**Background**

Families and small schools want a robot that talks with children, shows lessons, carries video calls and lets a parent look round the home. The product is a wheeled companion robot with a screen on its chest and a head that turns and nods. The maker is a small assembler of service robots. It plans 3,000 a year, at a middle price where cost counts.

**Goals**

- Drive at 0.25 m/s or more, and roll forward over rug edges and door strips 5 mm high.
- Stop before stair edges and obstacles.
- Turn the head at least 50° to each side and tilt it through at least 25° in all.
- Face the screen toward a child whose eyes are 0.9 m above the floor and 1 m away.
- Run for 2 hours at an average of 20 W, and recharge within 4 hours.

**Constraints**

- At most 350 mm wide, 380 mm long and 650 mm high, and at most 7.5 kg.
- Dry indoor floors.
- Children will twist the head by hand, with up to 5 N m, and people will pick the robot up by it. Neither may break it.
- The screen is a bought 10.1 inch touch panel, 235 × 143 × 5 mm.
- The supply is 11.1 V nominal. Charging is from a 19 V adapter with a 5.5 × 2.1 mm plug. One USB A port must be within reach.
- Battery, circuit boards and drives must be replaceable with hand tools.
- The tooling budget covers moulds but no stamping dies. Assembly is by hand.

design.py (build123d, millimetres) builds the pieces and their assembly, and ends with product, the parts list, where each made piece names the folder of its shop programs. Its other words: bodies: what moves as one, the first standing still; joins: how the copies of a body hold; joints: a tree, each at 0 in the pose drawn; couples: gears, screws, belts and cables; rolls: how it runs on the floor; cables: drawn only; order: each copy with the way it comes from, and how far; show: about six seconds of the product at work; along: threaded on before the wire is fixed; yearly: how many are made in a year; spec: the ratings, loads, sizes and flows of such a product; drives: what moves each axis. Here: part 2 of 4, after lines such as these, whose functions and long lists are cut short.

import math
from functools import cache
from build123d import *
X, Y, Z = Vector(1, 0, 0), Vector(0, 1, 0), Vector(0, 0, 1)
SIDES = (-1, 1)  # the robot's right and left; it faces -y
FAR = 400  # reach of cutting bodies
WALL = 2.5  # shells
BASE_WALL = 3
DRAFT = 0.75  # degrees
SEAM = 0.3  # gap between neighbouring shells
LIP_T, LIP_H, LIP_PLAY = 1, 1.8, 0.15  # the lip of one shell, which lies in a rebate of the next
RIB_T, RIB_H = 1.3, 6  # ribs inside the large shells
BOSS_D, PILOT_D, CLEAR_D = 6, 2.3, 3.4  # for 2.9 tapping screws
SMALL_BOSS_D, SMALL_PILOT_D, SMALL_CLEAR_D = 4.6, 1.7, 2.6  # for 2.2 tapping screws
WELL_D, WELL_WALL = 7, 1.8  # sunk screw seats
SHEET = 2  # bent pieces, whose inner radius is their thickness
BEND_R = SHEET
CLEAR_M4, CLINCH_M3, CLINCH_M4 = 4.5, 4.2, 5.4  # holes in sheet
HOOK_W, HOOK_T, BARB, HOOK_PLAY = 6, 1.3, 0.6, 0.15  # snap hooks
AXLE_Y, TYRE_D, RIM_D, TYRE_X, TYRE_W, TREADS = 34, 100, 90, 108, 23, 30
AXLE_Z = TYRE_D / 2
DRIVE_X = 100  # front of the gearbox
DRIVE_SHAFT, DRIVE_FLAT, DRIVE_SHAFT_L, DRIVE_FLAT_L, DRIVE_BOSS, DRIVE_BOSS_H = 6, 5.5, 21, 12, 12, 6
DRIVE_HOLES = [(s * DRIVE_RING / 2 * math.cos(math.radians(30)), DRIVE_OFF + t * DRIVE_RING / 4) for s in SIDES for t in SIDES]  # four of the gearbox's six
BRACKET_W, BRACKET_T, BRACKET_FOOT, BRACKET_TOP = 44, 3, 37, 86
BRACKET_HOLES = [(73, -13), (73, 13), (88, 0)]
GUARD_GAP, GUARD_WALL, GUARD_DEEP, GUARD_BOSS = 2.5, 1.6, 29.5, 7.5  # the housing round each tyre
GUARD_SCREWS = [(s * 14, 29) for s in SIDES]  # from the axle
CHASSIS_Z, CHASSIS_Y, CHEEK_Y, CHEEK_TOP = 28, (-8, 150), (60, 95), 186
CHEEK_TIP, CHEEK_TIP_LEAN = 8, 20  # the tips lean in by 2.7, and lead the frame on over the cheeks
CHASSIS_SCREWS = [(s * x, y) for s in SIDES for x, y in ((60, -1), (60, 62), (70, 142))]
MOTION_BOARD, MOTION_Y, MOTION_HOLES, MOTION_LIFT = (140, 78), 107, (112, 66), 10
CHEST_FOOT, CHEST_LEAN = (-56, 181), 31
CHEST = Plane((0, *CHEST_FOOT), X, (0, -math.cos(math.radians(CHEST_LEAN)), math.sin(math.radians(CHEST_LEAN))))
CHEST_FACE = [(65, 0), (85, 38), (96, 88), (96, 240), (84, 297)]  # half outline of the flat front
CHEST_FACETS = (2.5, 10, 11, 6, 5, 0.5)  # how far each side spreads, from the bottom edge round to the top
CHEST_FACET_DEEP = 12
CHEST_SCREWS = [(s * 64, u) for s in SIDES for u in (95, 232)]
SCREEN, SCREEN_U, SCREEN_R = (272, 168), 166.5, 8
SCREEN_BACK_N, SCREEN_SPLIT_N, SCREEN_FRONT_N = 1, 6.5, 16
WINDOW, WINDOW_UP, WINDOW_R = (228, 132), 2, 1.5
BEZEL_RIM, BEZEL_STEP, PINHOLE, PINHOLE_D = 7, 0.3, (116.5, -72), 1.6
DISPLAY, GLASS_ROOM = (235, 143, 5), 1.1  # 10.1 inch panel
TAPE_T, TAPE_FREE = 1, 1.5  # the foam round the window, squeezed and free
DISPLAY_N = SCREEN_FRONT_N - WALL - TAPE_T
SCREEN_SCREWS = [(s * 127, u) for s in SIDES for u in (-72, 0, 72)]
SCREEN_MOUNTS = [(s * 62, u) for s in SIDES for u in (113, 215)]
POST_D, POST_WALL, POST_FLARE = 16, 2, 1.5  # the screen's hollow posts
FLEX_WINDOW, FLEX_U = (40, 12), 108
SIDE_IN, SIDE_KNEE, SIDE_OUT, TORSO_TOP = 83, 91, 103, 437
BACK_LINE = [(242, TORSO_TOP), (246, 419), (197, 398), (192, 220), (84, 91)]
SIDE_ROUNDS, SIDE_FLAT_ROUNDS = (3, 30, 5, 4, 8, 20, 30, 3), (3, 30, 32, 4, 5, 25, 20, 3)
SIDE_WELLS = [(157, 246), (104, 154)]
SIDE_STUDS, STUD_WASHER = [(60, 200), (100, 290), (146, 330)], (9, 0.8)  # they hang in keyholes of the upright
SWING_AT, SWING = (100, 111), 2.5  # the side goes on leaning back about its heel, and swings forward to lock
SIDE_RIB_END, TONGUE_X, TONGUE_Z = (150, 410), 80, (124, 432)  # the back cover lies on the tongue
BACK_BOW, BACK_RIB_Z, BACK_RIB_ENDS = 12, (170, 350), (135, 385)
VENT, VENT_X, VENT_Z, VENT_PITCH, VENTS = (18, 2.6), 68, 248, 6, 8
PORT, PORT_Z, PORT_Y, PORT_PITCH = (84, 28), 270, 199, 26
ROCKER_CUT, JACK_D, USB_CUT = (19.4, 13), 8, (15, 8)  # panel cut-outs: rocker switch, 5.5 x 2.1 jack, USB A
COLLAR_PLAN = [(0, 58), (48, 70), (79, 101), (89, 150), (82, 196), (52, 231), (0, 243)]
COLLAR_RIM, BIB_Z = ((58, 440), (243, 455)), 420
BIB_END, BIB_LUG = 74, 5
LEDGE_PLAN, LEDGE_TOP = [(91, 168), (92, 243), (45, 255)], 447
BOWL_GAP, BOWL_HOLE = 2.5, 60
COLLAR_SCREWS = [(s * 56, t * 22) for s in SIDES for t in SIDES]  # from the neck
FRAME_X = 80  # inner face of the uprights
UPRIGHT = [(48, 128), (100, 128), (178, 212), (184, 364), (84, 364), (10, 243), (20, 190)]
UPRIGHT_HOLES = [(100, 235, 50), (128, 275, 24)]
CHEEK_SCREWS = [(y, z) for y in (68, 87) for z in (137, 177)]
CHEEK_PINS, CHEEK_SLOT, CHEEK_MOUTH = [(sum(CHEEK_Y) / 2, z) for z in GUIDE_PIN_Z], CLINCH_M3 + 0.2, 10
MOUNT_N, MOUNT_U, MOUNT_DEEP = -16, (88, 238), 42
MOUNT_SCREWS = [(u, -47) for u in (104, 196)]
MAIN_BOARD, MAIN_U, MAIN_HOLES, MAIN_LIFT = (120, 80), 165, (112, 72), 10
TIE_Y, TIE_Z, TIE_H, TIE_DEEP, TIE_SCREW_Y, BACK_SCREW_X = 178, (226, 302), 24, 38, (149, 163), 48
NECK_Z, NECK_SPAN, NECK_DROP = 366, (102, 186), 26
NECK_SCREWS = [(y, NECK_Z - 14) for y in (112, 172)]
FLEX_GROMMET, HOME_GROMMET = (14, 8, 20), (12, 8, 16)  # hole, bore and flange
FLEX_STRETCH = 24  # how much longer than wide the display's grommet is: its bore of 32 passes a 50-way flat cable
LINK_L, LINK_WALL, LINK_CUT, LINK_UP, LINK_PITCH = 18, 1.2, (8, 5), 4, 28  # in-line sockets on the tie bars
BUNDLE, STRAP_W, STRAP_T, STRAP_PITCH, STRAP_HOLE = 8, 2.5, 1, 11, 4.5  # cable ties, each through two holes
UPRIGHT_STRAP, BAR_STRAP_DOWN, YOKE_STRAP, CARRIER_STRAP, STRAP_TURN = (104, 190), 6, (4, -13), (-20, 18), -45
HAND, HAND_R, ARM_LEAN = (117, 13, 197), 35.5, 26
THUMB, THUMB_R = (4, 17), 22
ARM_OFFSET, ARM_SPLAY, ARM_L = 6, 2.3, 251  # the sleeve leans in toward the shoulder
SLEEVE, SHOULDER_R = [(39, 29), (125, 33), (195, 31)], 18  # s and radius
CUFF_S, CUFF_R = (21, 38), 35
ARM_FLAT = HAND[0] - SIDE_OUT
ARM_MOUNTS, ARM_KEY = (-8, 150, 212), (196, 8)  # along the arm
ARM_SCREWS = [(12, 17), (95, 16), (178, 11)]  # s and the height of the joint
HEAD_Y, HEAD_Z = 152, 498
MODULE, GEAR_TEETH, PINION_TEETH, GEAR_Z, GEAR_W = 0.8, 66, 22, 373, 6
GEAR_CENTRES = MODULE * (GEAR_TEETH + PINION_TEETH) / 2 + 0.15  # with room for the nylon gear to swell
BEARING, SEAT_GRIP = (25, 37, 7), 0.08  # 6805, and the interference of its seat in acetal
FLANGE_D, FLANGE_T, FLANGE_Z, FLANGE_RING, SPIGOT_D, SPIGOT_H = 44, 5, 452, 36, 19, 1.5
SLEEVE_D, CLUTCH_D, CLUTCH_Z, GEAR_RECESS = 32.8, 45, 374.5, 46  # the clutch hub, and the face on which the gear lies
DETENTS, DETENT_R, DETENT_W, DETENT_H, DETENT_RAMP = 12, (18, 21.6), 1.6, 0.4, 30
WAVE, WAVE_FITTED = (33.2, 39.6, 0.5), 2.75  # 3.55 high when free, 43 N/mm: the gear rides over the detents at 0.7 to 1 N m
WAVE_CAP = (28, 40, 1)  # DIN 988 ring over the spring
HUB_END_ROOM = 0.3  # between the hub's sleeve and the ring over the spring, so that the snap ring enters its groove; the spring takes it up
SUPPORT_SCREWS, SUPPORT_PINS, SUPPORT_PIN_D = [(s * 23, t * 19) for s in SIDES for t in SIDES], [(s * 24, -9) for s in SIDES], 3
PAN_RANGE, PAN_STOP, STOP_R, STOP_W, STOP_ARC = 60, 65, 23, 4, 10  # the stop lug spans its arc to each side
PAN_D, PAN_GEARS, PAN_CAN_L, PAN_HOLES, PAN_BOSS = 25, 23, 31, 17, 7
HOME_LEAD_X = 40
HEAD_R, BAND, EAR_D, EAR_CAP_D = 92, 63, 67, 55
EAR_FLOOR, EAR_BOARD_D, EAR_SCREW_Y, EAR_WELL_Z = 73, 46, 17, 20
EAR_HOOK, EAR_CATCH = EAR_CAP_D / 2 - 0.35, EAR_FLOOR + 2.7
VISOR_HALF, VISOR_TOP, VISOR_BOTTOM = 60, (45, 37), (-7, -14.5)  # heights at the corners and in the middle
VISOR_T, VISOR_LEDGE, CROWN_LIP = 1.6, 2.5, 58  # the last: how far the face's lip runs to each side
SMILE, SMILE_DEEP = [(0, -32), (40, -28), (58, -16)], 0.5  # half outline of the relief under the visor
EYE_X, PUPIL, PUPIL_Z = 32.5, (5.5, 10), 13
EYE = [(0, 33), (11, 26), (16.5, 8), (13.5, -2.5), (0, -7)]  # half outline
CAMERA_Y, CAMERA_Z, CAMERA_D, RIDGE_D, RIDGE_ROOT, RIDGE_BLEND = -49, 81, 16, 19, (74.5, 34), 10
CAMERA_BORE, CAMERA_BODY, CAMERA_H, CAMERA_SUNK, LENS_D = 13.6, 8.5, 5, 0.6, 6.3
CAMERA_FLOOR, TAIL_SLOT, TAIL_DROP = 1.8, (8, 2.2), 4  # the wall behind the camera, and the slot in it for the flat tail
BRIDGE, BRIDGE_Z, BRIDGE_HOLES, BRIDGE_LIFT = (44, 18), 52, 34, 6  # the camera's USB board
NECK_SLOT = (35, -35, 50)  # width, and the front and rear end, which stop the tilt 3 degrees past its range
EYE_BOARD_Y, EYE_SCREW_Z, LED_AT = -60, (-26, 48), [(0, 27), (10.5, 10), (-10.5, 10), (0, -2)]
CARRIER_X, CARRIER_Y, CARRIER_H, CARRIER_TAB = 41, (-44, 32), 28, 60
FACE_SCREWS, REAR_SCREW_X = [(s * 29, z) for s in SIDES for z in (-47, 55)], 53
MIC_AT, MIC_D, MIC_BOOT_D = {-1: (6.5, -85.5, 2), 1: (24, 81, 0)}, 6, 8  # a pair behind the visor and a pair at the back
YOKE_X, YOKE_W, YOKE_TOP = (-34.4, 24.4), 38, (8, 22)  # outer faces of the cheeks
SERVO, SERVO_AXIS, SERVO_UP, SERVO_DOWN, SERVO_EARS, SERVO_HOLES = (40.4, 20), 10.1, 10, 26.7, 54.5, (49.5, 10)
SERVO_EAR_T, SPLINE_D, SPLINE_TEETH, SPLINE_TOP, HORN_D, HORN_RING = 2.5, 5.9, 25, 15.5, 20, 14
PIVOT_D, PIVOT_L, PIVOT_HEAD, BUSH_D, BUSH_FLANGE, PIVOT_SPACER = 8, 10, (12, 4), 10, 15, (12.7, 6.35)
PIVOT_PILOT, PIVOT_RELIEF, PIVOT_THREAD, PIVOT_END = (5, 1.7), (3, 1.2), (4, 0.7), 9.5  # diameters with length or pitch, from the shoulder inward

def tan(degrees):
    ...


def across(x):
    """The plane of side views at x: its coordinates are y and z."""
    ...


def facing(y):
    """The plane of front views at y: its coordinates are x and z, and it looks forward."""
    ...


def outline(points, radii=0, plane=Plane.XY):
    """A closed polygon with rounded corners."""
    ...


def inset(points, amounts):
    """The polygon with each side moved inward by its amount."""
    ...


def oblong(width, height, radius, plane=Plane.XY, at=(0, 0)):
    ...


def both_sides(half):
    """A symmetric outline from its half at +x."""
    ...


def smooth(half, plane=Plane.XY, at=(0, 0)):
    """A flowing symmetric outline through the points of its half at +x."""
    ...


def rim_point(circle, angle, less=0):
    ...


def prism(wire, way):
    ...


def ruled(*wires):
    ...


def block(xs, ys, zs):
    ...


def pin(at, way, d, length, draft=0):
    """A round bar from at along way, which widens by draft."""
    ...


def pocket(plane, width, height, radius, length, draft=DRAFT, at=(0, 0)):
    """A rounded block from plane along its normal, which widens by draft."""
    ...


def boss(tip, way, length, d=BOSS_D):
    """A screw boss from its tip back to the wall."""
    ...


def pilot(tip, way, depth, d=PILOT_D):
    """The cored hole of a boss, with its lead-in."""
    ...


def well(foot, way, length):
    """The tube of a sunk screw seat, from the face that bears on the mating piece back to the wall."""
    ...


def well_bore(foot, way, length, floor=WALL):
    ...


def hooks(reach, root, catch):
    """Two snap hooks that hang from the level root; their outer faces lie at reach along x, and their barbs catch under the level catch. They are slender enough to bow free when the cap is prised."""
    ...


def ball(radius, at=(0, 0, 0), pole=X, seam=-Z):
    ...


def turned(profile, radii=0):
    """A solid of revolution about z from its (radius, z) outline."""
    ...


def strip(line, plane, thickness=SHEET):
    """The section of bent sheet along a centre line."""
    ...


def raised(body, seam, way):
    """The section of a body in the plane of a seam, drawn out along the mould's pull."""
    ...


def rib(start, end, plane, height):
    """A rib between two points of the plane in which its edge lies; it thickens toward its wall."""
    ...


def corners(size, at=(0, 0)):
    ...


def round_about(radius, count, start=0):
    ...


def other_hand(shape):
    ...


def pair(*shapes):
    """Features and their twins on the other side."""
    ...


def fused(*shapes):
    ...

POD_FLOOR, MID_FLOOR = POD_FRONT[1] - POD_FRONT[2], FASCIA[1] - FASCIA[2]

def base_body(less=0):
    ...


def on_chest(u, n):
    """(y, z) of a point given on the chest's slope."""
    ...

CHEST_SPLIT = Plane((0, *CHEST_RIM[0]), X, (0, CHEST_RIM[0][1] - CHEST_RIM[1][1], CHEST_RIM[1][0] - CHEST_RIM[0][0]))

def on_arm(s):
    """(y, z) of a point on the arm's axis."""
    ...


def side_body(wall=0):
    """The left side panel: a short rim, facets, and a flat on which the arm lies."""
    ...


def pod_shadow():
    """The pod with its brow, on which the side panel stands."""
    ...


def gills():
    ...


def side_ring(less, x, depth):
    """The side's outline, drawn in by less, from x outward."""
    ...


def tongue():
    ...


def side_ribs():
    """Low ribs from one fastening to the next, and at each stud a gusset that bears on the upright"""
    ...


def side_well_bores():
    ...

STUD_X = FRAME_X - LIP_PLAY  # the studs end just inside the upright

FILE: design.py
@cache
def make_torso_side_left():
    seat = FRAME_X + SHEET
    with BuildPart() as side:
        add(side_body())
        add(side_body(WALL), mode=Mode.SUBTRACT)
        add([*pod_shadow(), *gills()], mode=Mode.SUBTRACT)
        add(tongue())
        inside = [*(boss((STUD_X, y, z), X, SIDE_OUT - STUD_X - 1) for y, z in SIDE_STUDS), *(well((seat, y, z), X, SIDE_OUT - seat - 1) for y, z in SIDE_WELLS), *side_ribs()]
        add(fused(*inside) & (side_body(WALL / 2) + block((0, SIDE_IN), (-FAR, FAR), (0, FAR))))
        add([*side_well_bores(), *(pilot((STUD_X, y, z), X, SIDE_OUT - STUD_X - WALL) for y, z in SIDE_STUDS)], mode=Mode.SUBTRACT)
        add([pin((SIDE_OUT - 4, *on_arm(s)), X, CLEAR_D, 5) for s in ARM_MOUNTS], mode=Mode.SUBTRACT)
        add(pin((SIDE_OUT - 4, *on_arm(ARM_KEY[0])), X, ARM_KEY[1] + 0.3, 5), mode=Mode.SUBTRACT)
    return side.part


def make_torso_side_right():
    return other_hand(make_torso_side_left())


@cache
def chest_body(wall=0):
    face = both_sides(CHEST_FACE)
    spread = [*CHEST_FACETS[1:], *CHEST_FACETS[-2:0:-1], CHEST_FACETS[0]]
    deep = CHEST_FACET_DEEP
    front = [-f * wall / deep + wall * math.hypot(1, f / deep) for f in spread]
    bottom = [wall - f - 1 for f in spread[:-1]] + [wall - 8.5]
    rounds = (10, 60, 100, 60, 5, 5, 60, 100, 60, 10)
    levels = [(-wall, front, 0), (-deep - wall / 3, [wall - f for f in spread], 3), (-45, bottom, 4)]
    return ruled(*(outline(inset(face, amounts), [r + more - wall for r in rounds], Plane.XY.offset(n)) for n, amounts, more in levels))


def behind_chest(lap=0):
    return CHEST_SPLIT * block((-FAR, FAR), (-FAR, 2 * FAR), (lap, -FAR))


def chest_openings():
    head = CHEST.to_local_coords(Vector(0, HEAD_Y, HEAD_Z))
    neck = pin((0, head.Y, -12), Z, 2 * (HEAD_R + BOWL_GAP + WALL + 0.5), 14, 1)
    return [neck, prism(oblong(*FLEX_WINDOW, 3, Plane.XY.offset(-4), (0, FLEX_U)), Z * 5), *(pin((x, u, -4), Z, POST_D + 2 * POST_FLARE, 5) for x, u in SCREEN_MOUNTS)]


def make_chest():
    """The sloping front, which ends below the screen in the faceted belly."""
    with BuildPart() as chest:
        add(chest_body())
        add([chest_body(WALL), behind_chest()], mode=Mode.SUBTRACT)
        add([boss((x, u, MOUNT_N), Z, -MOUNT_N - 1) for x, u in CHEST_SCREWS])
        add([pilot((x, u, MOUNT_N), Z, -MOUNT_N - 2) for x, u in CHEST_SCREWS], mode=Mode.SUBTRACT)
        add(chest_openings(), mode=Mode.SUBTRACT)
    return chest.part


@cache
def back_body(wall=0):
    """All that lies in front of the bowed back."""
    (y0, z0), *line, (y1, z1) = BACK_LINE
    points = [(y0 - 4, z0 + 18), *line, (y1 - 18, z1 - 21.5), (0, z1 - 21.5), (0, z0 + 18)]
    points = inset(points, [wall] * 4 + [-wall] * 3)
    rounds = [0, SIDE_ROUNDS[4] - wall, SIDE_ROUNDS[5] + wall, SIDE_ROUNDS[6] - wall, 0, 0, 0]
    reach = SIDE_IN + 1 + wall
    sag = BACK_BOW * (reach / SIDE_IN) ** 2
    return Solid.make_loft([outline(points, rounds, across(x)).translate(Y * (BACK_BOW - (sag if x else 0))) for x in (-reach, 0, reach)])


def back_limits():
    """The opening between the side panels, the collar and the deck."""
    return ruled(*(outline(both_sides([(x, 60), (x, TORSO_TOP)]), 0, facing(y)) for x, y in ((SIDE_IN - 0.1, 80), (SIDE_IN - 1.8, 270))))


def port_recess(less=0):
    return pocket(facing(PORT_Y - less), PORT[0] + 2 * less, PORT[1] + 2 * less, 4 + less, -12, 3, (0, PORT_Z))


def back_screws():
    return [(s * BACK_SCREW_X, TIE_Y, z) for s in SIDES for z in TIE_Z]


def back_hollows():
    return [port_recess(), *(well_bore(p, Y, 30) for p in back_screws())]


def back_rebates():
    return pair(side_ring(WALL - LIP_T - LIP_PLAY, TONGUE_X - SEAM, 4))


def back_ribs():
    """Two ribs through the screw seats, and two across"""
    (y0, z0), (y1, z1), (y2, z2) = BACK_LINE[2:]

    def wall_at(z):
        return (y1 + (z - z1) * (y0 - y1) / (z0 - z1) if z > z1 else y1 + (z - z1) * (y2 - y1) / (z2 - z1)) - WALL

    bow = BACK_BOW * (1 - (BACK_SCREW_X / SIDE_IN) ** 2)
    section = both_sides([(RIB_T / 2, -RIB_H - 1), (RIB_T / 2 + 0.15, 2)])
    upright = ruled(*(outline(section, 0, Plane((BACK_SCREW_X, wall_at(z) + bow, z))) for z in (BACK_RIB_ENDS[0], z1, BACK_RIB_ENDS[1])))
    bowed = [rib((-TONGUE_X + 4, -z), (TONGUE_X - 4, -z), Plane((0, wall_at(z) - RIB_H - 2, 0), X, Y), 24) - back_body(WALL).translate(-Y * RIB_H) for z in BACK_RIB_Z]
    return [*pair(upright), *bowed]


def make_back_cover():
    inside = facing(PORT_Y - 3)
    with BuildPart() as back:
        add(back_body())
        add(back_body(WALL), mode=Mode.SUBTRACT)
        add(back_limits(), mode=Mode.INTERSECT)
        add(base_body(-SEAM), mode=Mode.SUBTRACT)
        add(fused(port_recess(2), *(well(p, Y, 30) for p in back_screws()), *back_ribs()) & back_body(WALL / 2))
        add([*back_hollows(), *back_rebates()], mode=Mode.SUBTRACT)
        vents = [prism(oblong(*VENT, VENT[1] / 2, facing(185), (VENT_X, VENT_Z + k * VENT_PITCH)), Y * 25) for k in range(VENTS)]
        add(pair(*vents), mode=Mode.SUBTRACT)
        add([prism(oblong(*size, 0.3, inside, (x, PORT_Z)), Y * 4) for size, x in ((ROCKER_CUT, -PORT_PITCH), (USB_CUT, PORT_PITCH))], mode=Mode.SUBTRACT)
        add(pin((0, PORT_Y - 3, PORT_Z), Y, JACK_D + 0.2, 4), mode=Mode.SUBTRACT)
    return back.part


def collar_ring(wall=0):
    def plan(less, z):
        spokes = [Vector(x, y - HEAD_Y) for x, y in COLLAR_PLAN]
        return smooth([v - v.normalized() * less for v in spokes], Plane.XY.offset(z), (0, HEAD_Y))

    (y0, z0), (y1, z1) = COLLAR_RIM
    rim = Plane((0, y0, z0 - wall), X, (0, z0 - z1, y1 - y0))
    return ruled(plan(wall - 1, BIB_Z - 10 - wall), plan(wall + 1, z1 + 5)) - rim * block((-FAR, FAR), (-FAR, FAR), (0, 50))


def under_collar(lap=0):
    """The torso, on which the collar's skirt ends."""
    top = TORSO_TOP + 2 * SEAM
    edge = [(BIB_END, BIB_Z + lap), (CHEST_FOOT[0] + (top - CHEST_FOOT[1]) * tan(CHEST_LEAN) - 2 * SEAM, top + lap)]
    return prism(outline([(-FAR, BIB_Z + lap), *edge, (FAR, edge[1][1]), (FAR, 0), (-FAR, 0)], 0, across(-FAR)), X * 2 * FAR)


def ledge(less=0, floor=TORSO_TOP - 2, top=LEDGE_TOP):
    points = both_sides(LEDGE_PLAN)
    rounds = (4, 14, 60, 60, 14, 4)
    lean = -0.3 if less else 0.3
    return ruled(*(outline(inset(points, less + more), [r - less - more for r in rounds], Plane.XY.offset(z)) for more, z in ((0, floor), (lean, top))))


def bowl(wall=0):
    return ball(HEAD_R + BOWL_GAP + wall, (0, HEAD_Y, HEAD_Z), Z, Y)


def collar_screws():
    return [(x, HEAD_Y + y, NECK_Z + SHEET) for x, y in COLLAR_SCREWS]


def collar_hollows():
    return [bowl(), pin((0, HEAD_Y, HEAD_Z - HEAD_R - 6), Z, BOWL_HOLE, 12), *(well_bore(p, Z, 65) for p in collar_screws())]


def make_collar():
    """Ring round the head with a bib in front and a ledge behind."""
    with BuildPart() as collar:
        add(ledge())
        add(ledge(3, TORSO_TOP + 2 * SEAM + WALL, LEDGE_TOP + 1), mode=Mode.SUBTRACT)
        add(collar_ring())
        add([collar_ring(WALL), under_collar()], mode=Mode.SUBTRACT)
        add(bowl(WALL) & (collar_ring(WALL / 2) + block((-60, 60), (HEAD_Y - 60, HEAD_Y + 60), (NECK_Z, BIB_Z))))
        add(pin((0, COLLAR_PLAN[0][1] + 0.3, BIB_Z + 1), Y, BIB_LUG + 1.5, 1.4))
        add([well(p, Z, 65) - bowl(WALL / 2) for p in collar_screws()])
        add(collar_hollows(), mode=Mode.SUBTRACT)
    return collar.part


# ---------------------------------------------------------------- arms
@cache
def arm_body(wall=0):
    """Sleeve, cuff and ball hand along x, flat on the side that lies on the torso."""
    low, high = CUFF_S
    sleeve = [(s - wall, r - wall) for s, r in SLEEVE]
    with BuildPart() as arm:
        with BuildSketch(Plane((0, -ARM_OFFSET, 0), X, Y)):
            with BuildLine():
                FilletPolyline((15, 0), (15, 20 - wall), (low + wall, CUFF_R - wall), (high - wall, CUFF_R - wall), sleeve[0], radius=1.5)
                barrel = ThreePointArc(*sleeve)
                tip = CenterArc((ARM_L - SHOULDER_R, 0), SHOULDER_R - wall, 0, 45)
                add(Edge.make_spline([barrel @ 1, tip @ 1], tangents=[barrel % 1, -(tip % 1)], scale=False))
                Line(tip @ 0, (15, 0))
            make_face()
        revolve(axis=Axis((0, -ARM_OFFSET, 0), X))
        add(ball(HAND_R - wall, pole=Z, seam=X))
        add(ball(THUMB_R - wall, (*THUMB, 0), Z, -Y))
    return arm.part.rotate(Axis.Y, ARM_SPLAY) & block((-FAR, FAR), (-FAR, FAR), (wall - ARM_FLAT, FAR))


def arm_side(side, lap=0):
    """All that lies outside (1) or inside (-1) the arm's seam."""
    return block((-FAR, FAR), (-FAR, FAR), (-side * lap, side * FAR)).rotate(Axis.Y, ARM_SPLAY)


ARM_SEAM = Plane.XY.rotated((0, ARM_SPLAY, 0))


def arm_rebate():
    return raised(arm_body(WALL - LIP_T - LIP_PLAY), ARM_SEAM, Z * (LIP_H + LIP_PLAY))


def arm_half(side):
    """The inner half has a lip all round, which lies in the rebate of the outer half"""
    half = arm_body() - arm_body(WALL) - arm_side(-side, 0.05)
    if side > 0:
        return half - arm_rebate()
    outer, inner = (raised(arm_body(wall), ARM_SEAM, Z * (LIP_H + SEAM)) for wall in (WALL - LIP_T, WALL - 0.1))
    return half + (outer - inner).translate(-Z * SEAM)


@cache
def make_arm_outer_left():
    tips = [(s, -ARM_OFFSET, z) for s, z in ARM_SCREWS]
    with BuildPart() as arm:
        add(arm_half(1))
        add(fused(*(boss(p, Z, HAND_R) for p in tips)) & arm_body(WALL / 2))
        add([pilot(p, Z, depth) for p, depth in zip(tips, (12, 9.5, 10.5))], mode=Mode.SUBTRACT)
    return arm.part


def arm_hollows():
    wells = [well_bore((s, -ARM_OFFSET, z), -Z, z + ARM_FLAT) for s, z in ARM_SCREWS]
    return wells + [pilot((s, -ARM_OFFSET, -ARM_FLAT), Z, 9) for s in ARM_MOUNTS]


@cache
def make_arm_inner_left():
    key = (ARM_KEY[0], -ARM_OFFSET, -ARM_FLAT - WALL)
    with BuildPart() as arm:
        add(arm_half(-1))
        add([well((s, -ARM_OFFSET, z + 1), -Z, z + ARM_FLAT) for s, z in ARM_SCREWS])
        add([boss((s, -ARM_OFFSET, 11 - ARM_FLAT), -Z, 10) for s in ARM_MOUNTS])
        add(pin(key, Z, ARM_KEY[1] - 0.3, WALL + 1, 3))  # locating spigot
        add(pin(Vector(key) + Z * 2, Z, ARM_KEY[1] - 4, 4, 1), mode=Mode.SUBTRACT)
        add([pin((s, -ARM_OFFSET, z), Z, BOSS_D + 0.3, 1.5, 10) for s, z in ARM_SCREWS], mode=Mode.SUBTRACT)
        add(arm_hollows(), mode=Mode.SUBTRACT)
    return arm.part


def make_arm_outer_right():
    return make_arm_outer_left().mirror(Plane.XZ)


def make_arm_inner_right():
    return make_arm_inner_left().mirror(Plane.XZ)


# ---------------------------------------------------------------- screen housing, about its middle
def screen_body(level, wall=0):
    """The half of the housing between the seam and the level n."""
    length = level - SCREEN_SPLIT_N
    length -= math.copysign(wall, length)
    with BuildPart() as body:
        add(pocket(Plane.XY.offset(SCREEN_SPLIT_N), SCREEN[0] - 2 * wall, SCREEN[1] - 2 * wall, SCREEN_R - wall, length, -2))
        fillet(body.faces().sort_by(Axis.Z)[-1 if length > 0 else 0].edges(), 3 - wall)
    return body.part


def make_screen_bezel():
    inner = SCREEN_FRONT_N - WALL
    with BuildPart() as bezel:
        add(screen_body(SCREEN_FRONT_N))
        add(screen_body(SCREEN_FRONT_N, WALL), mode=Mode.SUBTRACT)
        split(bisect_by=Plane.XY.offset(SCREEN_SPLIT_N + SEAM / 2))
        add([boss((x, u, SCREEN_SPLIT_N + 0.5), Z, inner - SCREEN_SPLIT_N, SMALL_BOSS_D) for x, u in SCREEN_SCREWS])
        add([pilot((x, u, SCREEN_SPLIT_N + 0.5), Z, inner - SCREEN_SPLIT_N, SMALL_PILOT_D) for x, u in SCREEN_SCREWS], mode=Mode.SUBTRACT)
        add([pocket(Plane.XY.offset(inner - 4), 1.3, 24, 0.5, 4.5, 1, (s * (DISPLAY[0] / 2 + GLASS_ROOM + 0.8), t * 38)) for s in SIDES for t in SIDES])  # ribs round the panel
        add(pocket(Plane.XY.offset(inner - 0.5), *WINDOW, WINDOW_R, WALL + 1, 3, (0, WINDOW_UP)), mode=Mode.SUBTRACT)
        add(pocket(Plane.XY.offset(SCREEN_FRONT_N - BEZEL_STEP), SCREEN[0] - 2 * BEZEL_RIM, SCREEN[1] - 2 * BEZEL_RIM, 3, 1, 45), mode=Mode.SUBTRACT)
        add(pin((*PINHOLE, inner - 0.5), Z, PINHOLE_D, WALL + 1), mode=Mode.SUBTRACT)
    return bezel.part


def make_display_tape():
    """A frame of adhesive foam, in which the panel is bedded"""
    with BuildPart() as tape:
        with BuildSketch():
            RectangleRounded(*DISPLAY[:2], WINDOW_R)
            RectangleRounded(*WINDOW, WINDOW_R, mode=Mode.SUBTRACT)
        extrude(amount=TAPE_FREE)
    return tape.part


def screen_mounts():
    return [(x, u - SCREEN_U, MOUNT_N) for x, u in SCREEN_MOUNTS]


def screen_hollows():
    seats = [fused(pin((x, u, SCREEN_SPLIT_N - 1.3), -Z, 5, 6, 1), pin((x, u, SCREEN_BACK_N), Z, SMALL_CLEAR_D, 6.2)) for x, u in SCREEN_SCREWS]
    return seats + [pilot(p, Z, 9) for p in screen_mounts()]


def screen_post():
    """A wide post, flared at its root; it is cored from inside, round a boss for its screw."""
    root = POST_D / 2 + 0.3
    return turned([(0, MOUNT_N), (POST_D / 2, MOUNT_N), (root, SCREEN_BACK_N - POST_FLARE), (root + POST_FLARE, SCREEN_BACK_N), (0, SCREEN_BACK_N)])


def make_screen_back():
    floor, panel = SCREEN_BACK_N + WALL, DISPLAY_N - DISPLAY[2]
    with BuildPart() as back:
        add(screen_body(SCREEN_BACK_N))
        add(screen_body(SCREEN_BACK_N, WALL), mode=Mode.SUBTRACT)
        add([pin((x, u, SCREEN_SPLIT_N + 0.5), -Z, 8, 4.5, 1) for x, u in SCREEN_SCREWS])
        add([Pos(x, u, 0) * screen_post() for x, u, n in screen_mounts()])
        add([pin((x, u, n + WALL), Z, POST_D - 2 * POST_WALL, floor - n, 1) - boss((x, u, n + 11), -Z, 10) for x, u, n in screen_mounts()], mode=Mode.SUBTRACT)
        add([pocket(Plane.XY.offset(panel), 1.3, DISPLAY[1] - 12, 0.5, floor - panel - 0.5, 1, (s * x, WINDOW_UP)) for s in SIDES for x in (45, 100)])  # ribs under the panel
        add(screen_hollows(), mode=Mode.SUBTRACT)
        add(prism(oblong(*FLEX_WINDOW, 3, at=(0, FLEX_U - SCREEN_U)), Z * (floor + 1)), mode=Mode.SUBTRACT)
    return back.part


# ---------------------------------------------------------------- head shells, about the head's centre
def head_ball(less=0):
    return ball(HEAD_R - less)


def head_skin(outer, inner):
    """The layer of the ball between two depths."""
    return head_ball(outer) - head_ball(inner)


def neck_slot(way):
    width, front, rear = NECK_SLOT
    return prism(outline(both_sides([(width / 2 + 1, -way), (width / 2, rear if way > 0 else front)]), (0, 12, 12, 0), Plane.XY.offset(-101)), Z * 40)


def band(way):
    """The strip of the ball between the side shells: its front (-1) or rear (1) half."""
    return prism(outline(both_sides([(BAND, way * 0.1), (BAND - 100 * tan(0.6), way * 100)]), 0, Plane.XY.offset(-100)), Z * 200) - neck_slot(way)


def crowned_ball(less=0):
    """The ball with the camera's ridge, which is drawn half as long again, blended into the crown, and cut back to the camera."""
    root_z, root_d = RIDGE_ROOT
    rings = [Wire.make_circle((root_d + (RIDGE_D - root_d) * t) / 2 - less, Plane((0, CAMERA_Y * t, root_z + (CAMERA_Z - root_z) * t), -Z, Y)) for t in (1.5, 0)]
    with BuildPart() as crowned:
        add([head_ball(less), ruled(*rings)])
        fillet(crowned.edges().filter_by(GeomType.BSPLINE).sort_by(SortBy.LENGTH)[-1], RIDGE_BLEND + less)
        add(block((-BAND, BAND), (-FAR, CAMERA_Y + less), (0, FAR)), mode=Mode.SUBTRACT)
        add(head_ball(less))
    return crowned.part


def visor_solid(less=0):
    def edge(more, y):
        x = VISOR_HALF - less + more
        top, bottom = ([(-x, side + way * (more - less)), (0, mid + way * (more - less)), (x, side + way * (more - less))] for (side, mid), way in ((VISOR_TOP, 1), (VISOR_BOTTOM, -1)))
        return facing(y) * Wire([Edge.make_three_point_arc(*top), Edge.make_line(top[2], bottom[2]), Edge.make_three_point_arc(*bottom[::-1]), Edge.make_line(bottom[0], top[0])])

    return ruled(edge(-0.4, -40), edge(0.4, -95))


def eye_solid(side, more=0, draft=-0.4):
    """One eye's outline, from the light board forward."""
    def edge(grow, y):
        spokes = [Vector(x, z - PUPIL_Z) for x, z in EYE]
        return smooth([v + v.normalized() * grow for v in spokes], facing(y), (side * EYE_X, PUPIL_Z))

    return ruled(edge(more - draft, -58), edge(more + draft / 2, -95))


def pupil_solid(side, more=0):
    return ruled(*(Wire([Edge.make_ellipse(PUPIL[1] + grow, PUPIL[0] + grow, Plane((side * EYE_X, y, PUPIL_Z), Z, Y))]) for grow, y in ((more + 0.4, -58), (more - 0.2, -95))))


def mic_places(way):
    x, y, z = MIC_AT[way]
    return [Vector(s * x, y, z) for s in SIDES]


def mic_sockets(way):
    return [pin(p, Y * way, MIC_BOOT_D + 2, 12, DRAFT) - pin(p - Y * way, Y * way, MIC_BOOT_D + 0.05, 14, -0.6) for p in mic_places(way)]


def mic_holes(way):
    return [pin(p, Y * way, 2, 12) for p in mic_places(way)]


def face_bosses():
    return [(x, CARRIER_Y[0], z) for x, z in FACE_SCREWS] + [(0, EYE_BOARD_Y - 2, z) for z in EYE_SCREW_Z]


def visor_rebate():
    return visor_solid(-0.15) - head_ball(VISOR_T)


CAMERA_DEEP = CAMERA_SUNK + CAMERA_H


def camera_seat():
    """The scoop in the crown, and behind it the blind bore in which the camera lies between four ribs; its tail leaves by a slot in the floor."""
    front, floor = Vector(0, CAMERA_Y, CAMERA_Z), facing(CAMERA_Y + CAMERA_DEEP)
    reach = CAMERA_BODY / 2 + 0.1
    ribs = [pocket(floor.offset(2.4), 4, 1.2, 0.3, -3, 1, (s * (reach + 2), CAMERA_Z + t * 2.2)) for s in SIDES for t in SIDES]
    bore = pin(front - Y, Y, CAMERA_BORE + 0.05, CAMERA_DEEP + 1, -0.6).cut(*ribs)
    slot = prism(oblong(*TAIL_SLOT, 1, floor.offset(0.1), (0, CAMERA_Z - TAIL_DROP)), Y * (CAMERA_FLOOR + 0.1))
    return fused(pin(front, -Y, CAMERA_D + 0.4, 12, 2), bore, slot)


CROWN_LIP_R = HEAD_R - WALL + SEAM + LIP_T


def crown_lip():
    """It stands on the face shell's rim and backs the rear shell"""
    ring = pin((0, -0.1, 0), Y, 2 * CROWN_LIP_R, LIP_H) - pin((0, -0.1, 0), Y, 2 * (CROWN_LIP_R - LIP_T), LIP_H)
    return (ring & block((-CROWN_LIP, CROWN_LIP), (-FAR, FAR), (-FAR, FAR))) - neck_slot(1)


def crown_rebate():
    reach = CROWN_LIP + SEAM
    return pin((0, 0, 0), Y, 2 * (CROWN_LIP_R + LIP_PLAY), LIP_H + LIP_PLAY) & block((-reach, reach), (-FAR, FAR), (-FAR, FAR))


SIDE_LIP_X = BAND + SEAM - LIP_H  # where the lip of a side shell ends, inside the face and rear shells


def make_face_shell():
    with BuildPart() as face:
        add(crowned_ball())
        add(crowned_ball(WALL), mode=Mode.SUBTRACT)
        add(visor_solid(-2.2) & head_skin(WALL / 2, VISOR_T + 1.8) & block((-SIDE_LIP_X, SIDE_LIP_X), (-FAR, 0), (-FAR, FAR)))  # ledge under the visor
        add(band(-1), mode=Mode.INTERSECT)
        add(crown_lip())
        cup = boss((0, CAMERA_Y + CAMERA_DEEP + CAMERA_FLOOR, CAMERA_Z), -Y, 16, RIDGE_D - 0.6)
        add(cup & (head_ball(WALL / 2) + block((-RIDGE_D, RIDGE_D), (CAMERA_Y + 1.5, 0), (0, FAR))))
        add(fused(*(boss(p, -Y, 40) for p in face_bosses())) & head_ball(WALL / 2))
        add([pilot((x, y, z), -Y, math.sqrt((HEAD_R - WALL) ** 2 - x * x - z * z) + y - 0.5) for x, y, z in face_bosses()], mode=Mode.SUBTRACT)
        add(prism(outline(both_sides([*SMILE, (SMILE[-1][0], 0)]), [250, 40, 0, 0, 0, 0, 40], facing(-40)), -Y * 60) - head_ball(SMILE_DEEP), mode=Mode.SUBTRACT)
        add(visor_rebate(), mode=Mode.SUBTRACT)
        add([visor_solid(VISOR_LEDGE), camera_seat()], mode=Mode.SUBTRACT)
    return face.part


def rear_screws():
    return [(s * REAR_SCREW_X, CARRIER_Y[1], 0) for s in SIDES]


def rear_hollows():
    return [well_bore(p, Y, 50) for p in rear_screws()]


def make_rear_shell():
    with BuildPart() as rear:
        add(head_skin(0, WALL))
        add(band(1), mode=Mode.INTERSECT)
        add(fused(*(well(p, Y, 50) for p in rear_screws()), *mic_sockets(1)) & head_ball(WALL / 2))
        add([*rear_hollows(), *mic_holes(1), crown_rebate()], mode=Mode.SUBTRACT)
    return rear.part


SIDE_RIM = math.sqrt(HEAD_R ** 2 - (BAND + SEAM + 0.9) ** 2)  # a narrow land blunts the side shell's edge
EAR_RISE = math.sqrt(HEAD_R ** 2 - (EAR_D / 2) ** 2)  # where the ear's rim lies on the ball


def ear_ball(less=0):
    """The ball in the frame of the ears: z runs outward, y up."""
    return ball(HEAD_R - less, pole=Z, seam=-Y)


def ear_recess(more=0):
    return pin((0, 0, EAR_FLOOR - more), Z, EAR_D + 2 * more, 20, 1)


def side_shell_hollows():
    wells = [well_bore((0, s * EAR_WELL_Z, CARRIER_X + SHEET), Z, 35, 3) for s in SIDES]
    return [ear_recess(), *wells, *(pilot((s * EAR_SCREW_Y, 0, EAR_FLOOR), -Z, 7.2, SMALL_PILOT_D) for s in SIDES)]


def make_side_shell():
    seat, lip = CARRIER_X + SHEET, math.sqrt((HEAD_R - WALL) ** 2 - BAND ** 2) - LIP_PLAY
    with BuildPart() as shell:
        add(ear_ball() - ear_ball(WALL))
        add(pin((0, 0, BAND + SEAM), Z, 2 * SIDE_RIM, HEAD_R), mode=Mode.INTERSECT)
        add(turned([(lip - LIP_T, SIDE_LIP_X), (lip, SIDE_LIP_X), (lip, BAND + 1.5), (lip - LIP_T, BAND + 1.5)]))  # lip under the rims of face and rear
        add(ear_recess(2) & ear_ball(WALL / 2))
        add([well((0, s * EAR_WELL_Z, seat), Z, EAR_FLOOR - seat - 1) for s in SIDES])
        add([boss((s * EAR_SCREW_Y, 0, EAR_FLOOR - 8.8), Z, 8, SMALL_BOSS_D) for s in SIDES])
        add(side_shell_hollows(), mode=Mode.SUBTRACT)
        with Locations((0, 0, EAR_FLOOR)):
            Hole(7)
    return shell.part


def ear_windows():
    """Openings in the ring's foot, in which the cap's hooks catch."""
    return pair(block((EAR_HOOK - 2, EAR_HOOK + 3.5), (-HOOK_W / 2 - 0.4, HOOK_W / 2 + 0.4), (EAR_FLOOR - 1, EAR_CATCH)))


def make_ear_ring():
    """Light guide: a dish whose rim shows round the ear cap."""
    bore, outer, top = EAR_CAP_D / 2, EAR_D / 2 - 0.15, HEAD_R
    with BuildPart() as ring:
        add(turned([(7, EAR_FLOOR), (bore + 2, EAR_FLOOR), (bore + 2.15, EAR_RISE - 1), (outer, EAR_RISE - 2.6), (outer, top), (bore + 0.1, top), (bore, EAR_RISE + 1.3), (bore, EAR_RISE - 1.6), (bore - 0.15, EAR_FLOOR + 1.5), (7, EAR_FLOOR + 1.5)]))
        add(ear_ball(-0.3), mode=Mode.INTERSECT)
        add([pin((s * EAR_SCREW_Y, 0, EAR_FLOOR - 1), Z, SMALL_CLEAR_D, 3) for s in SIDES], mode=Mode.SUBTRACT)
        add(ear_windows(), mode=Mode.SUBTRACT)
    return ring.part


def make_ear_cap():
    outer, foot = EAR_CAP_D / 2 - 0.1, EAR_RISE - 1.5
    with BuildPart() as cap:
        add(turned([(0, foot), (outer - 0.5, foot), (outer, foot + 0.8), (outer, EAR_RISE + 1), (outer - 0.3, HEAD_R + 1), (0, HEAD_R + 1)]))
        add(ear_ball(-0.3), mode=Mode.INTERSECT)
        add(ear_cap_room(), mode=Mode.SUBTRACT)
        add(hooks(EAR_HOOK, foot + 1, EAR_CATCH))
        add([pocket(Plane.XY.offset(EAR_FLOOR + 1.5), HOOK_W - 2, 1.1, 0.3, foot - EAR_FLOOR - 0.5, at=(0, s * (EAR_HOOK - 0.65))) for s in SIDES])  # feet
    return cap.part


def ear_cap_room(wall=1.8):
    return pin((0, 0, EAR_FLOOR), Z, EAR_CAP_D - 2 * wall + 0.4, 20, -1) & ear_ball(wall - 0.3)


def make_visor():
    with BuildPart() as visor:
        add(visor_solid() & head_skin(0, VISOR_T))
        add([socket & head_ball(VISOR_T / 2) for socket in mic_sockets(-1)])
        add([*(eye_solid(s, 0.15) for s in SIDES), *mic_holes(-1)], mode=Mode.SUBTRACT)
    return visor.part

def make_eye_diffuser_left():
    """One translucent eye: it fills the visor's opening, and a flange lies behind the visor."""
    with BuildPart() as eye:
        add(eye_solid(1) & head_skin(0, VISOR_T + 0.5))
        add(eye_solid(1, 1.8) & head_skin(VISOR_T, VISOR_T + 1.2))
        add(pupil_solid(1, 0.15), mode=Mode.SUBTRACT)
    return eye.part


def make_eye_diffuser_right():
    return other_hand(make_eye_diffuser_left())


def eye_plate(y):
    top, bottom = EYE_SCREW_Z[1] + 6, EYE_SCREW_Z[0] - 6
    half = [(7, bottom), (9, -13), (54, -13), (54, 24), (42, 38), (9, 38), (7, top)]
    return outline(both_sides(half), [4, 3, 14, 10, 10, 3, 4, 4, 3, 10, 10, 14, 3, 4], facing(y))


def leds():
    return [(s * EYE_X + x, z) for s in SIDES for x, z in LED_AT]


def baffle_cores():
    return [pupil_solid(s, -1.5) & head_ball(1.8) for s in SIDES]


def make_eye_baffle():
    """Black funnels from the light board to the eyes; their middle posts are the pupils."""
    with BuildPart() as baffle:
        add(prism(eye_plate(EYE_BOARD_Y), -Y * 2))
        ahead = block((-FAR, FAR), (-FAR, EYE_BOARD_Y - 1), (-FAR, FAR))
        for s in SIDES:
            add((eye_solid(s, 1.8, -0.3) - eye_solid(s, 0.2, 0.3)) & head_ball(VISOR_T + 2.1) & ahead)
            add(pupil_solid(s) & head_ball() & ahead)
        add(baffle_cores(), mode=Mode.SUBTRACT)
        add([pin((x, EYE_BOARD_Y + 1, z), -Y, 5, 3.1) for x, z in leds()], mode=Mode.SUBTRACT)
        add([pin((0, EYE_BOARD_Y + 1, z), -Y, CLEAR_D, 4) for z in EYE_SCREW_Z], mode=Mode.SUBTRACT)
    return baffle.part


def make_camera_bezel():
    """It centres the lens, and shuts the camera in against the floor of its bore."""
    bore, spigot, foot = LENS_D / 2 + 0.1, CAMERA_BORE / 2 - 0.05, 0.1 - CAMERA_SUNK
    with BuildPart() as bezel:
        add(turned([(bore + 0.3, foot), (bore, foot + 0.3), (bore, 1.2), (CAMERA_D / 2 - 0.5, 1.2), (CAMERA_D / 2, 0.7), (CAMERA_D / 2, 0), (spigot, 0), (spigot, foot + 0.3), (spigot - 0.3, foot)]))
    return bezel.part


def make_microphone_boot():
    bore, outer = MIC_D / 2 - 0.15, MIC_BOOT_D / 2 + 0.1
    with BuildPart() as boot:
        add(turned([(bore, -1), (outer + 1.2, -1), (outer + 1.2, 0), (outer, 0), (outer, 3), (outer - 0.5, 4), (1.6, 4), (1.6, 2.7), (bore, 2.7)]))
    return boot.part


# ---------------------------------------------------------------- bent and flat sheet
# Centre lines of the bent sections, seen along their bends
MID = SHEET / 2
CHEEK_END = tuple(rim_point((FRAME_X - MID, CHEEK_TOP, CHEEK_TIP), 90 + CHEEK_TIP_LEAN))[:2]
CHASSIS_LINE = [(s * x, z) for s in SIDES for x, z in [CHEEK_END, (FRAME_X - MID, CHEEK_TOP), (FRAME_X - MID, CHASSIS_Z + MID)][::-s]]
BRACKET_KNEE = (DRIVE_X + BRACKET_T / 2, CHASSIS_Z + SHEET + BRACKET_T / 2)
BRACKET_LINE = [(DRIVE_X + BRACKET_T - BRACKET_FOOT, BRACKET_KNEE[1]), BRACKET_KNEE, (BRACKET_KNEE[0], BRACKET_TOP)]
YOKE_LINE = [(YOKE_X[0] + MID, YOKE_TOP[0]), (YOKE_X[0] + MID, FLANGE_Z - HEAD_Z + MID), (YOKE_X[1] - MID, FLANGE_Z - HEAD_Z + MID), (YOKE_X[1] - MID, YOKE_TOP[1])]
CARRIER_LINE = [(s * x, y) for s in SIDES for x, y in [(CARRIER_TAB, CARRIER_Y[1] - MID), (CARRIER_X + MID, CARRIER_Y[1] - MID), (CARRIER_X + MID, CARRIER_Y[0] + MID)][::-s]]


def channel_line(face, depth):
    """A channel between the uprights: the outer face of its web, and how far its flanges reach from there."""
    return [(s * (FRAME_X - MID), v) for s in SIDES for v in (face - depth, face - MID)[::-s]]


MOUNT_LINE, NECK_LINE, TIE_LINE = channel_line(MOUNT_N, MOUNT_DEEP), channel_line(NECK_Z + SHEET, NECK_DROP + SHEET), channel_line(0, TIE_DEEP)
SERVO_MIDDLE = SERVO_AXIS - SERVO[0] / 2
SERVO_SCREWS = [(y, z) for z, y in corners(SERVO_HOLES, (SERVO_MIDDLE, 0))]
FLANGE_SCREWS, HORN_SCREWS = round_about(FLANGE_RING / 2, 4, 45), round_about(HORN_RING / 2, 4, 45)
BRIDGE_SCREWS = [(s * BRIDGE_HOLES / 2, BRIDGE_Z) for s in SIDES]
PINION_Y = HEAD_Y - GEAR_CENTRES


def holes(plane, points, d, reach=FAR):
    """Round holes through all that lies within reach of the plane."""
    with BuildSketch(plane) as sketch:
        with Locations(*points):
            Circle(d / 2)
    return extrude(sketch.sketch, amount=reach, both=True, mode=Mode.SUBTRACT)


def strap_holes(plane, at, turn=0):
    """The two holes of a cable tie, whose bundle runs up the plane, turned by an angle."""
    return holes(plane, [(at[0] + u, at[1] + v) for u, v in round_about(STRAP_PITCH / 2, 2, turn)], STRAP_HOLE, 3)


def arc_slot(plane, spread, width):
    """A piece of the stop's track round the neck, to each side of +y."""
    with BuildSketch(plane) as sketch:
        SlotArc(Edge.make_circle(STOP_R, start_angle=90 - spread, end_angle=90 + spread), width)
    return sketch.sketch


def make_chassis():
    (front, rear), (start, end) = CHASSIS_Y, CHEEK_Y
    ear, root = DRIVE_X + SHEET, FRAME_X - SHEET - BEND_R - 2
    plan = [(ear, front), (ear, start - 4), (root, start - 4), (root, end + 4), (root + 3, end + 4), (root + 3, rear)]
    with BuildPart() as chassis:
        add(prism(strip(CHASSIS_LINE, facing(start)), Y * (end - start)))
        add(prism(outline(both_sides(plan), [4, 2, 1.5, 1.5, 1, 4, 4, 1, 1.5, 1.5, 2, 4], Plane.XY.offset(CHASSIS_Z)), Z * SHEET))
        floor = Plane.XY.offset(CHASSIS_Z)
        holes(floor, CHASSIS_SCREWS, CLINCH_M3, 3)
        holes(floor, [(s * x, AXLE_Y + y) for s in SIDES for x, y in BRACKET_HOLES], CLEAR_M4, 3)
        holes(floor, corners(MOTION_HOLES, (0, MOTION_Y)), CLEAR_D, 3)
        holes(across(0), CHEEK_SCREWS, CLINCH_M4)
        y, rest = CHEEK_PINS[0]
        with BuildSketch(across(0)):
            with Locations((y, rest - CLINCH_M3 / 2)):
                SlotOverall(FAR, CHEEK_SLOT, rotation=90, align=(Align.MIN, Align.CENTER))
        extrude(amount=FRAME_X, both=True, mode=Mode.SUBTRACT)
        for s in SIDES:  # the slot's mouth, square to the leaning tip
            way = Vector(s * (CHEEK_END[0] - FRAME_X + MID), 0, CHEEK_END[1] - CHEEK_TOP).normalized()
            tip = Plane((s * (FRAME_X - MID), y, CHEEK_TOP), Y, Y.cross(way))
            mouth = both_sides([(CHEEK_SLOT / 2, 2), (CHEEK_MOUTH / 2, CHEEK_TIP)])
            add(prism(outline(mouth, 0, tip.offset(-SHEET)), tip.z_dir * 2 * SHEET), mode=Mode.SUBTRACT)
    return chassis.part


def make_motor_bracket():
    with BuildPart() as bracket:
        add(prism(strip(BRACKET_LINE, facing(-BRACKET_W / 2), BRACKET_T), Y * BRACKET_W))
        fillet(bracket.edges().filter_by(Axis.X).group_by(Axis.Z)[-1], 8)
        holes(Plane.XY.offset(CHASSIS_Z + SHEET), BRACKET_HOLES, CLINCH_M4, BRACKET_T + 1)
        holes(across(DRIVE_X), [(y, AXLE_Z + z) for y, z in DRIVE_HOLES + GUARD_SCREWS], CLEAR_D, BRACKET_T + 1)
        holes(across(DRIVE_X), [(0, AXLE_Z)], DRIVE_BOSS + 0.3, BRACKET_T + 1)
    return bracket.part


def upright_screws():
    ties = {f"tie {k}": [(y, z) for y in TIE_SCREW_Y] for k, z in enumerate(TIE_Z, 1)}
    return {"cheek": CHEEK_SCREWS, "mount": [on_chest(u, n) for u, n in MOUNT_SCREWS], "neck": NECK_SCREWS, **ties}


def make_upright():
    with BuildPart() as upright:
        with BuildSketch():
            add(Face(outline(UPRIGHT, 6)))
            for y, z, d in UPRIGHT_HOLES:
                with Locations((y, z)):
                    Circle(d / 2, mode=Mode.SUBTRACT)
            for stud in map(Vector, SIDE_STUDS):  # keyholes
                entry = Vector(SWING_AT) + (stud - Vector(SWING_AT)).rotate(Axis.Z, -SWING)
                SlotCenterPoint((stud + entry) / 2, entry, BOSS_D + 2 * LIP_PLAY, mode=Mode.SUBTRACT)
                with Locations(entry):
                    Circle(STUD_WASHER[0] / 2 + SEAM, mode=Mode.SUBTRACT)
        extrude(amount=SHEET)
        holes(Plane.XY, sum(upright_screws().values(), []), CLEAR_M4)
        holes(Plane.XY, SIDE_WELLS + CHEEK_PINS, CLINCH_M3)
        strap_holes(Plane.XY, UPRIGHT_STRAP)
    return upright.part


def make_screen_bracket():
    (low, high), flange_end = MOUNT_U, MOUNT_SCREWS[1][0] + 12
    web = Plane.XY.offset(MOUNT_N - SHEET)
    with BuildPart() as bracket:
        add(prism(strip(MOUNT_LINE, facing(low)), Y * (flange_end - low)))
        add(prism(oblong(2 * FRAME_X - 18, high - MAIN_U, 5, web, (0, (high + MAIN_U) / 2)), Z * SHEET))
        holes(web, CHEST_SCREWS + SCREEN_MOUNTS, CLEAR_D, 3)
        holes(web, corners(MAIN_HOLES, (0, MAIN_U)), CLINCH_M3, 3)
        holes(across(0), MOUNT_SCREWS, CLINCH_M4)
        with BuildSketch(web):
            with Locations((0, FLEX_U)):
                SlotCenterToCenter(FLEX_STRETCH, FLEX_GROMMET[0])
        extrude(amount=SHEET, mode=Mode.SUBTRACT)
    return bracket.part


def make_neck_plate():
    front, rear = (y - HEAD_Y for y in NECK_SPAN)
    web = Plane.XY.offset(NECK_Z)
    with BuildPart() as plate:
        add(prism(strip(NECK_LINE, facing(front)), Y * (rear - front)))
        holes(web, [(0, 0)], BEARING[1] - 2.5, 3)
        holes(web, SUPPORT_SCREWS + [(s * PAN_HOLES / 2, -GEAR_CENTRES) for s in SIDES], CLEAR_D, 3)
        holes(web, [(0, -GEAR_CENTRES)], PAN_BOSS + 0.1, 3)  # this hole and those of the support's pins set the gears' distance
        holes(web, SUPPORT_PINS, SUPPORT_PIN_D + 0.1, 3)
        holes(web, [(HOME_LEAD_X, 0)], HOME_GROMMET[0], 3)
        holes(web, COLLAR_SCREWS, CLINCH_M3, 3)
        holes(across(0), [(y - HEAD_Y, z) for y, z in NECK_SCREWS], CLINCH_M4)
        extrude(arc_slot(web, PAN_STOP + STOP_ARC, STOP_W + 0.8), amount=SHEET, mode=Mode.SUBTRACT)  # its ends are the pan's hard stops
    return plate.part


def make_tie_bar():
    with BuildPart() as bar:
        add(prism(strip(TIE_LINE, Plane.XY.offset(-TIE_H / 2)), Z * TIE_H))
        holes(facing(0), [(s * BACK_SCREW_X, 0) for s in SIDES], CLINCH_M3, 3)
        holes(across(0), [(y - TIE_Y, 0) for y in TIE_SCREW_Y], CLINCH_M4)
        strap_holes(facing(0), (0, -BAR_STRAP_DOWN))
        with BuildSketch(facing(0)):
            with Locations(*((k * LINK_PITCH, LINK_UP) for k in (-1, 0, 1))):
                RectangleRounded(*LINK_CUT, 0.3)
        extrude(amount=SHEET, mode=Mode.SUBTRACT)
    return bar.part


def make_yoke():
    with BuildPart() as yoke:
        add(prism(strip(YOKE_LINE, facing(-YOKE_W / 2)), Y * YOKE_W))
        for x in YOKE_X:
            cheek = yoke.edges().filter_by(Axis.X).filter_by_position(Axis.X, x - SHEET, x + SHEET)
            fillet(cheek.group_by(Axis.Z)[-1], 6)
        foot = Plane.XY.offset(FLANGE_Z - HEAD_Z)
        holes(foot, [(0, 0)], SPIGOT_D + 0.3, 3)
        holes(foot, FLANGE_SCREWS, CLEAR_D, 3)
        holes(across(YOKE_X[0]), [(0, 0)], PIVOT_PILOT[0], 3)  # reamed H7, for the pivot screw's pilot
        strap_holes(across(YOKE_X[0]), YOKE_STRAP, STRAP_TURN)
        holes(across(YOKE_X[1]), SERVO_SCREWS, CLEAR_D, 3)
        with BuildSketch(across(YOKE_X[1])):
            with Locations((0, SERVO_MIDDLE)):
                RectangleRounded(SERVO[1] + 0.5, SERVO[0] + 0.5, 1)
        extrude(amount=-SHEET, mode=Mode.SUBTRACT)
    return yoke.part


def make_head_carrier():
    (_, low), (_, high) = FACE_SCREWS[:2]
    web = facing(CARRIER_Y[0])
    with BuildPart() as carrier:
        add(prism(strip(CARRIER_LINE, Plane.XY.offset(-CARRIER_H)), Z * 2 * CARRIER_H))
        add(prism(oblong(2 * CARRIER_X - 12, high - low + 12, 6, web, (0, (high + low) / 2)), Y * SHEET))
        add(prism(oblong(54, 72, 6, web.offset(1), (0, 6)), Y * 4), mode=Mode.SUBTRACT)  # window for the plugs
        holes(web, FACE_SCREWS, CLEAR_D, 3)
        holes(web, BRIDGE_SCREWS, CLINCH_M3, 3)
        holes(facing(CARRIER_Y[1]), [(s * REAR_SCREW_X, 0) for s in SIDES], CLINCH_M3, 3)
        holes(across(0), [(0, s * EAR_WELL_Z) for s in SIDES], CLINCH_M3)
        holes(across(-CARRIER_X), [(0, 0)], BUSH_D, 3)  # reamed H7
        strap_holes(across(-CARRIER_X), CARRIER_STRAP, STRAP_TURN)
        holes(across(CARRIER_X), [(0, 0)], 6.5, 3)  # for the driver of the horn's own screw
        holes(across(CARRIER_X), HORN_SCREWS, CLEAR_D, 3)
    return carrier.part


# ---------------------------------------------------------------- wheels and neck
WEB_Z = DRIVE_X + DRIVE_SHAFT_L - TYRE_X  # the wheel's web lies on the shaft's end


def d_section(d, flat):
    """A D shaft's section, its flat toward +y."""
    half = math.sqrt((d / 2) ** 2 - (flat - d / 2) ** 2)
    a, b = Vector(half, flat - d / 2), Vector(-half, flat - d / 2)
    return Wire([Edge.make_three_point_arc(b, (0, -d / 2), a), Edge.make_line(a, b)])


def rim_outline():
    r, top = RIM_D / 2, WEB_Z + WALL
    return [(r - 0.25, 0), (r, WEB_Z), (r + 1.5, WEB_Z), (r + 1.5, top), (r, top), (r - 0.15, TYRE_W)]


def make_wheel_hub():
    r, top, nose = RIM_D / 2 - WALL, WEB_Z + WALL, WEB_Z - DRIVE_FLAT_L + 0.2
    with BuildPart() as hub:
        add(turned([*rim_outline(), (r + 0.15, TYRE_W), (r, top), (0, top), (0, nose), (5.6, nose), (5.8, WEB_Z), (r, WEB_Z), (r + 0.25, 0)]))
        with PolarLocations(0, 6):
            add(pocket(Plane.XY.offset(4), r - 3.5, 1.3, 0.3, WEB_Z - 3.5, at=((r + 5.5) / 2, 0)))
        add(prism(d_section(DRIVE_SHAFT, DRIVE_FLAT), Z * WEB_Z), mode=Mode.SUBTRACT)
        add(pin((0, 0, nose + 0.5), -Z, DRIVE_SHAFT - 0.2, 0.6, 45), mode=Mode.SUBTRACT)
        holes(Plane.XY, [(0, 0)], CLEAR_D)
    return hub.part


def make_tyre():
    r = TYRE_D / 2
    with BuildPart() as tyre:
        add(turned([*rim_outline(), (r - 0.3, TYRE_W), (r, TYRE_W / 2), (r - 0.3, 0)], [0] * 6 + [2, 0, 2]))
        for start, z, way in ((0, TYRE_W / 2 - 2, -1), (180 / TREADS, TYRE_W / 2 + 2, 1)):
            with PolarLocations(r, TREADS, start):
                add(prism(outline([(-1.5, -1.2), (1, -1.6), (1, 1.6), (-1.5, 1.2)], 0, Plane.XY.offset(z)), Z * way * TYRE_W), mode=Mode.SUBTRACT)
    return tyre.part


GUARD_SEATS = [(x, -z) for x, z in GUARD_SCREWS]


def guard_room():
    return pin((0, 0, GUARD_WALL), Z, TYRE_D + 2 * GUARD_GAP, GUARD_DEEP, DRAFT)


def guard_pilots():
    return [pilot((x, y, 0), Z, GUARD_BOSS) for x, y in GUARD_SEATS]


def make_wheel_guard():
    """It lies on the motor bracket, centred by the gearbox's boss, and closes round the tyre down to the tray's floor, toward +y: leads and floor dirt stay on their own sides."""
    floor = AXLE_Z - POD_FLOOR - BASE_WALL - 0.4
    with BuildPart() as guard:
        add(pin((0, 0, 0), Z, TYRE_D + 2 * (GUARD_GAP + GUARD_WALL), GUARD_DEEP, DRAFT))
        fillet(guard.edges().group_by(Axis.Z)[0], 1)
        add(guard_room(), mode=Mode.SUBTRACT)
        split(bisect_by=Plane((0, floor, GUARD_DEEP), X, Z * tan(DRAFT) - Y))
        add([boss((x, y, GUARD_BOSS), -Z, GUARD_BOSS - 1) for x, y in GUARD_SEATS])
        add(guard_pilots(), mode=Mode.SUBTRACT)
        holes(Plane.XY, [(0, 0)], DRIVE_BOSS + 0.3)
        holes(Plane.XY, [(x, -z) for x, z in DRIVE_HOLES], WELL_D)  # for the heads of the motor's screws
    return guard.part


def teeth(count, start, less=0):
    """Involute teeth of 20 degrees, with a backlash of 0.16 in the pair; less thins them all round."""
    pitch = MODULE * count / 2
    base, root, tip = pitch * math.cos(math.radians(20)), pitch - 1.25 * MODULE - less, pitch + MODULE - less

    def half_angle(r):
        pressure = math.acos(min(base / r, 1))
        return math.degrees((math.pi * MODULE / 2 - 0.08 - 2 * less) / (2 * pitch) + tan(20) - math.radians(20) - math.tan(pressure) + pressure)

    points = []
    for k in range(count):
        flanks = [[rim_point((0, 0, r), start + 360 * k / count + s * half_angle(r)) for r in (root, pitch, tip)[::-s]] for s in SIDES]
        points += flanks
    edges = [e for flank, following in zip(points, points[1:] + points[:1]) for e in (Edge.make_three_point_arc(*flank), Edge.make_line(flank[2], following[0]))]
    return Wire(edges)


def tooth_ends(count, start, end):
    """The blank of a gear between two levels; the teeth are chamfered at the second, so that they find their mesh."""
    tip, lead = MODULE * (count + 2) / 2 + 0.2, math.copysign(0.8, start - end)
    return turned([(0, start), (tip, start), (tip, end + lead), (tip - 1.6, end), (0, end)])


WAVE_Z = CLUTCH_Z + WALL  # the spring lies on the gear's web
HUB_TOP = WAVE_Z + WAVE_FITTED - HUB_END_ROOM - NECK_Z
SEAT_TOP = WAVE_Z + WAVE_FITTED + WAVE_CAP[2]  # the spindle's shoulder, which the spring's washer bears on


def detents(play=0):
    """The ridges on the clutch hub, or with play their grooves in the gear."""
    (inner, outer), height = DETENT_R, DETENT_H + play / 3
    foot = DETENT_W / 2 + DETENT_H / tan(DETENT_RAMP)
    ridge = prism(outline(both_sides([(foot, 0), (foot - height / tan(DETENT_RAMP), height)]), 0, across(inner - play)), X * (outer - inner + 2 * play))
    return [ridge.translate(Z * (CLUTCH_Z - NECK_Z)).rotate(Axis.Z, 360 * (k + 0.5) / DETENTS) for k in range(DETENTS)]


def gear_recess(way):
    """The hollow over (1) or under (-1) the gear's web."""
    return pin((0, 0, CLUTCH_Z - NECK_Z + WALL * (way > 0)), Z * way, GEAR_RECESS, 3, 1)


def make_neck_gear():
    """A wave spring holds it in the detents of the clutch hub; a head that is forced lifts it over them and spares the gear motor."""
    low, top = GEAR_Z - NECK_Z, GEAR_Z - NECK_Z + GEAR_W
    with BuildPart() as gear:
        with BuildSketch(Plane.XY.offset(low)):
            add(Face(teeth(GEAR_TEETH, -90)))
        extrude(amount=GEAR_W)
        add(tooth_ends(GEAR_TEETH, top, low), mode=Mode.INTERSECT)
        add([gear_recess(way) for way in SIDES], mode=Mode.SUBTRACT)
        add(detents(0.3), mode=Mode.SUBTRACT)
        holes(Plane.XY, [(0, 0)], SLEEVE_D + 0.25)
    return gear.part


LUG_TOP = GEAR_Z - SEAM - NECK_Z
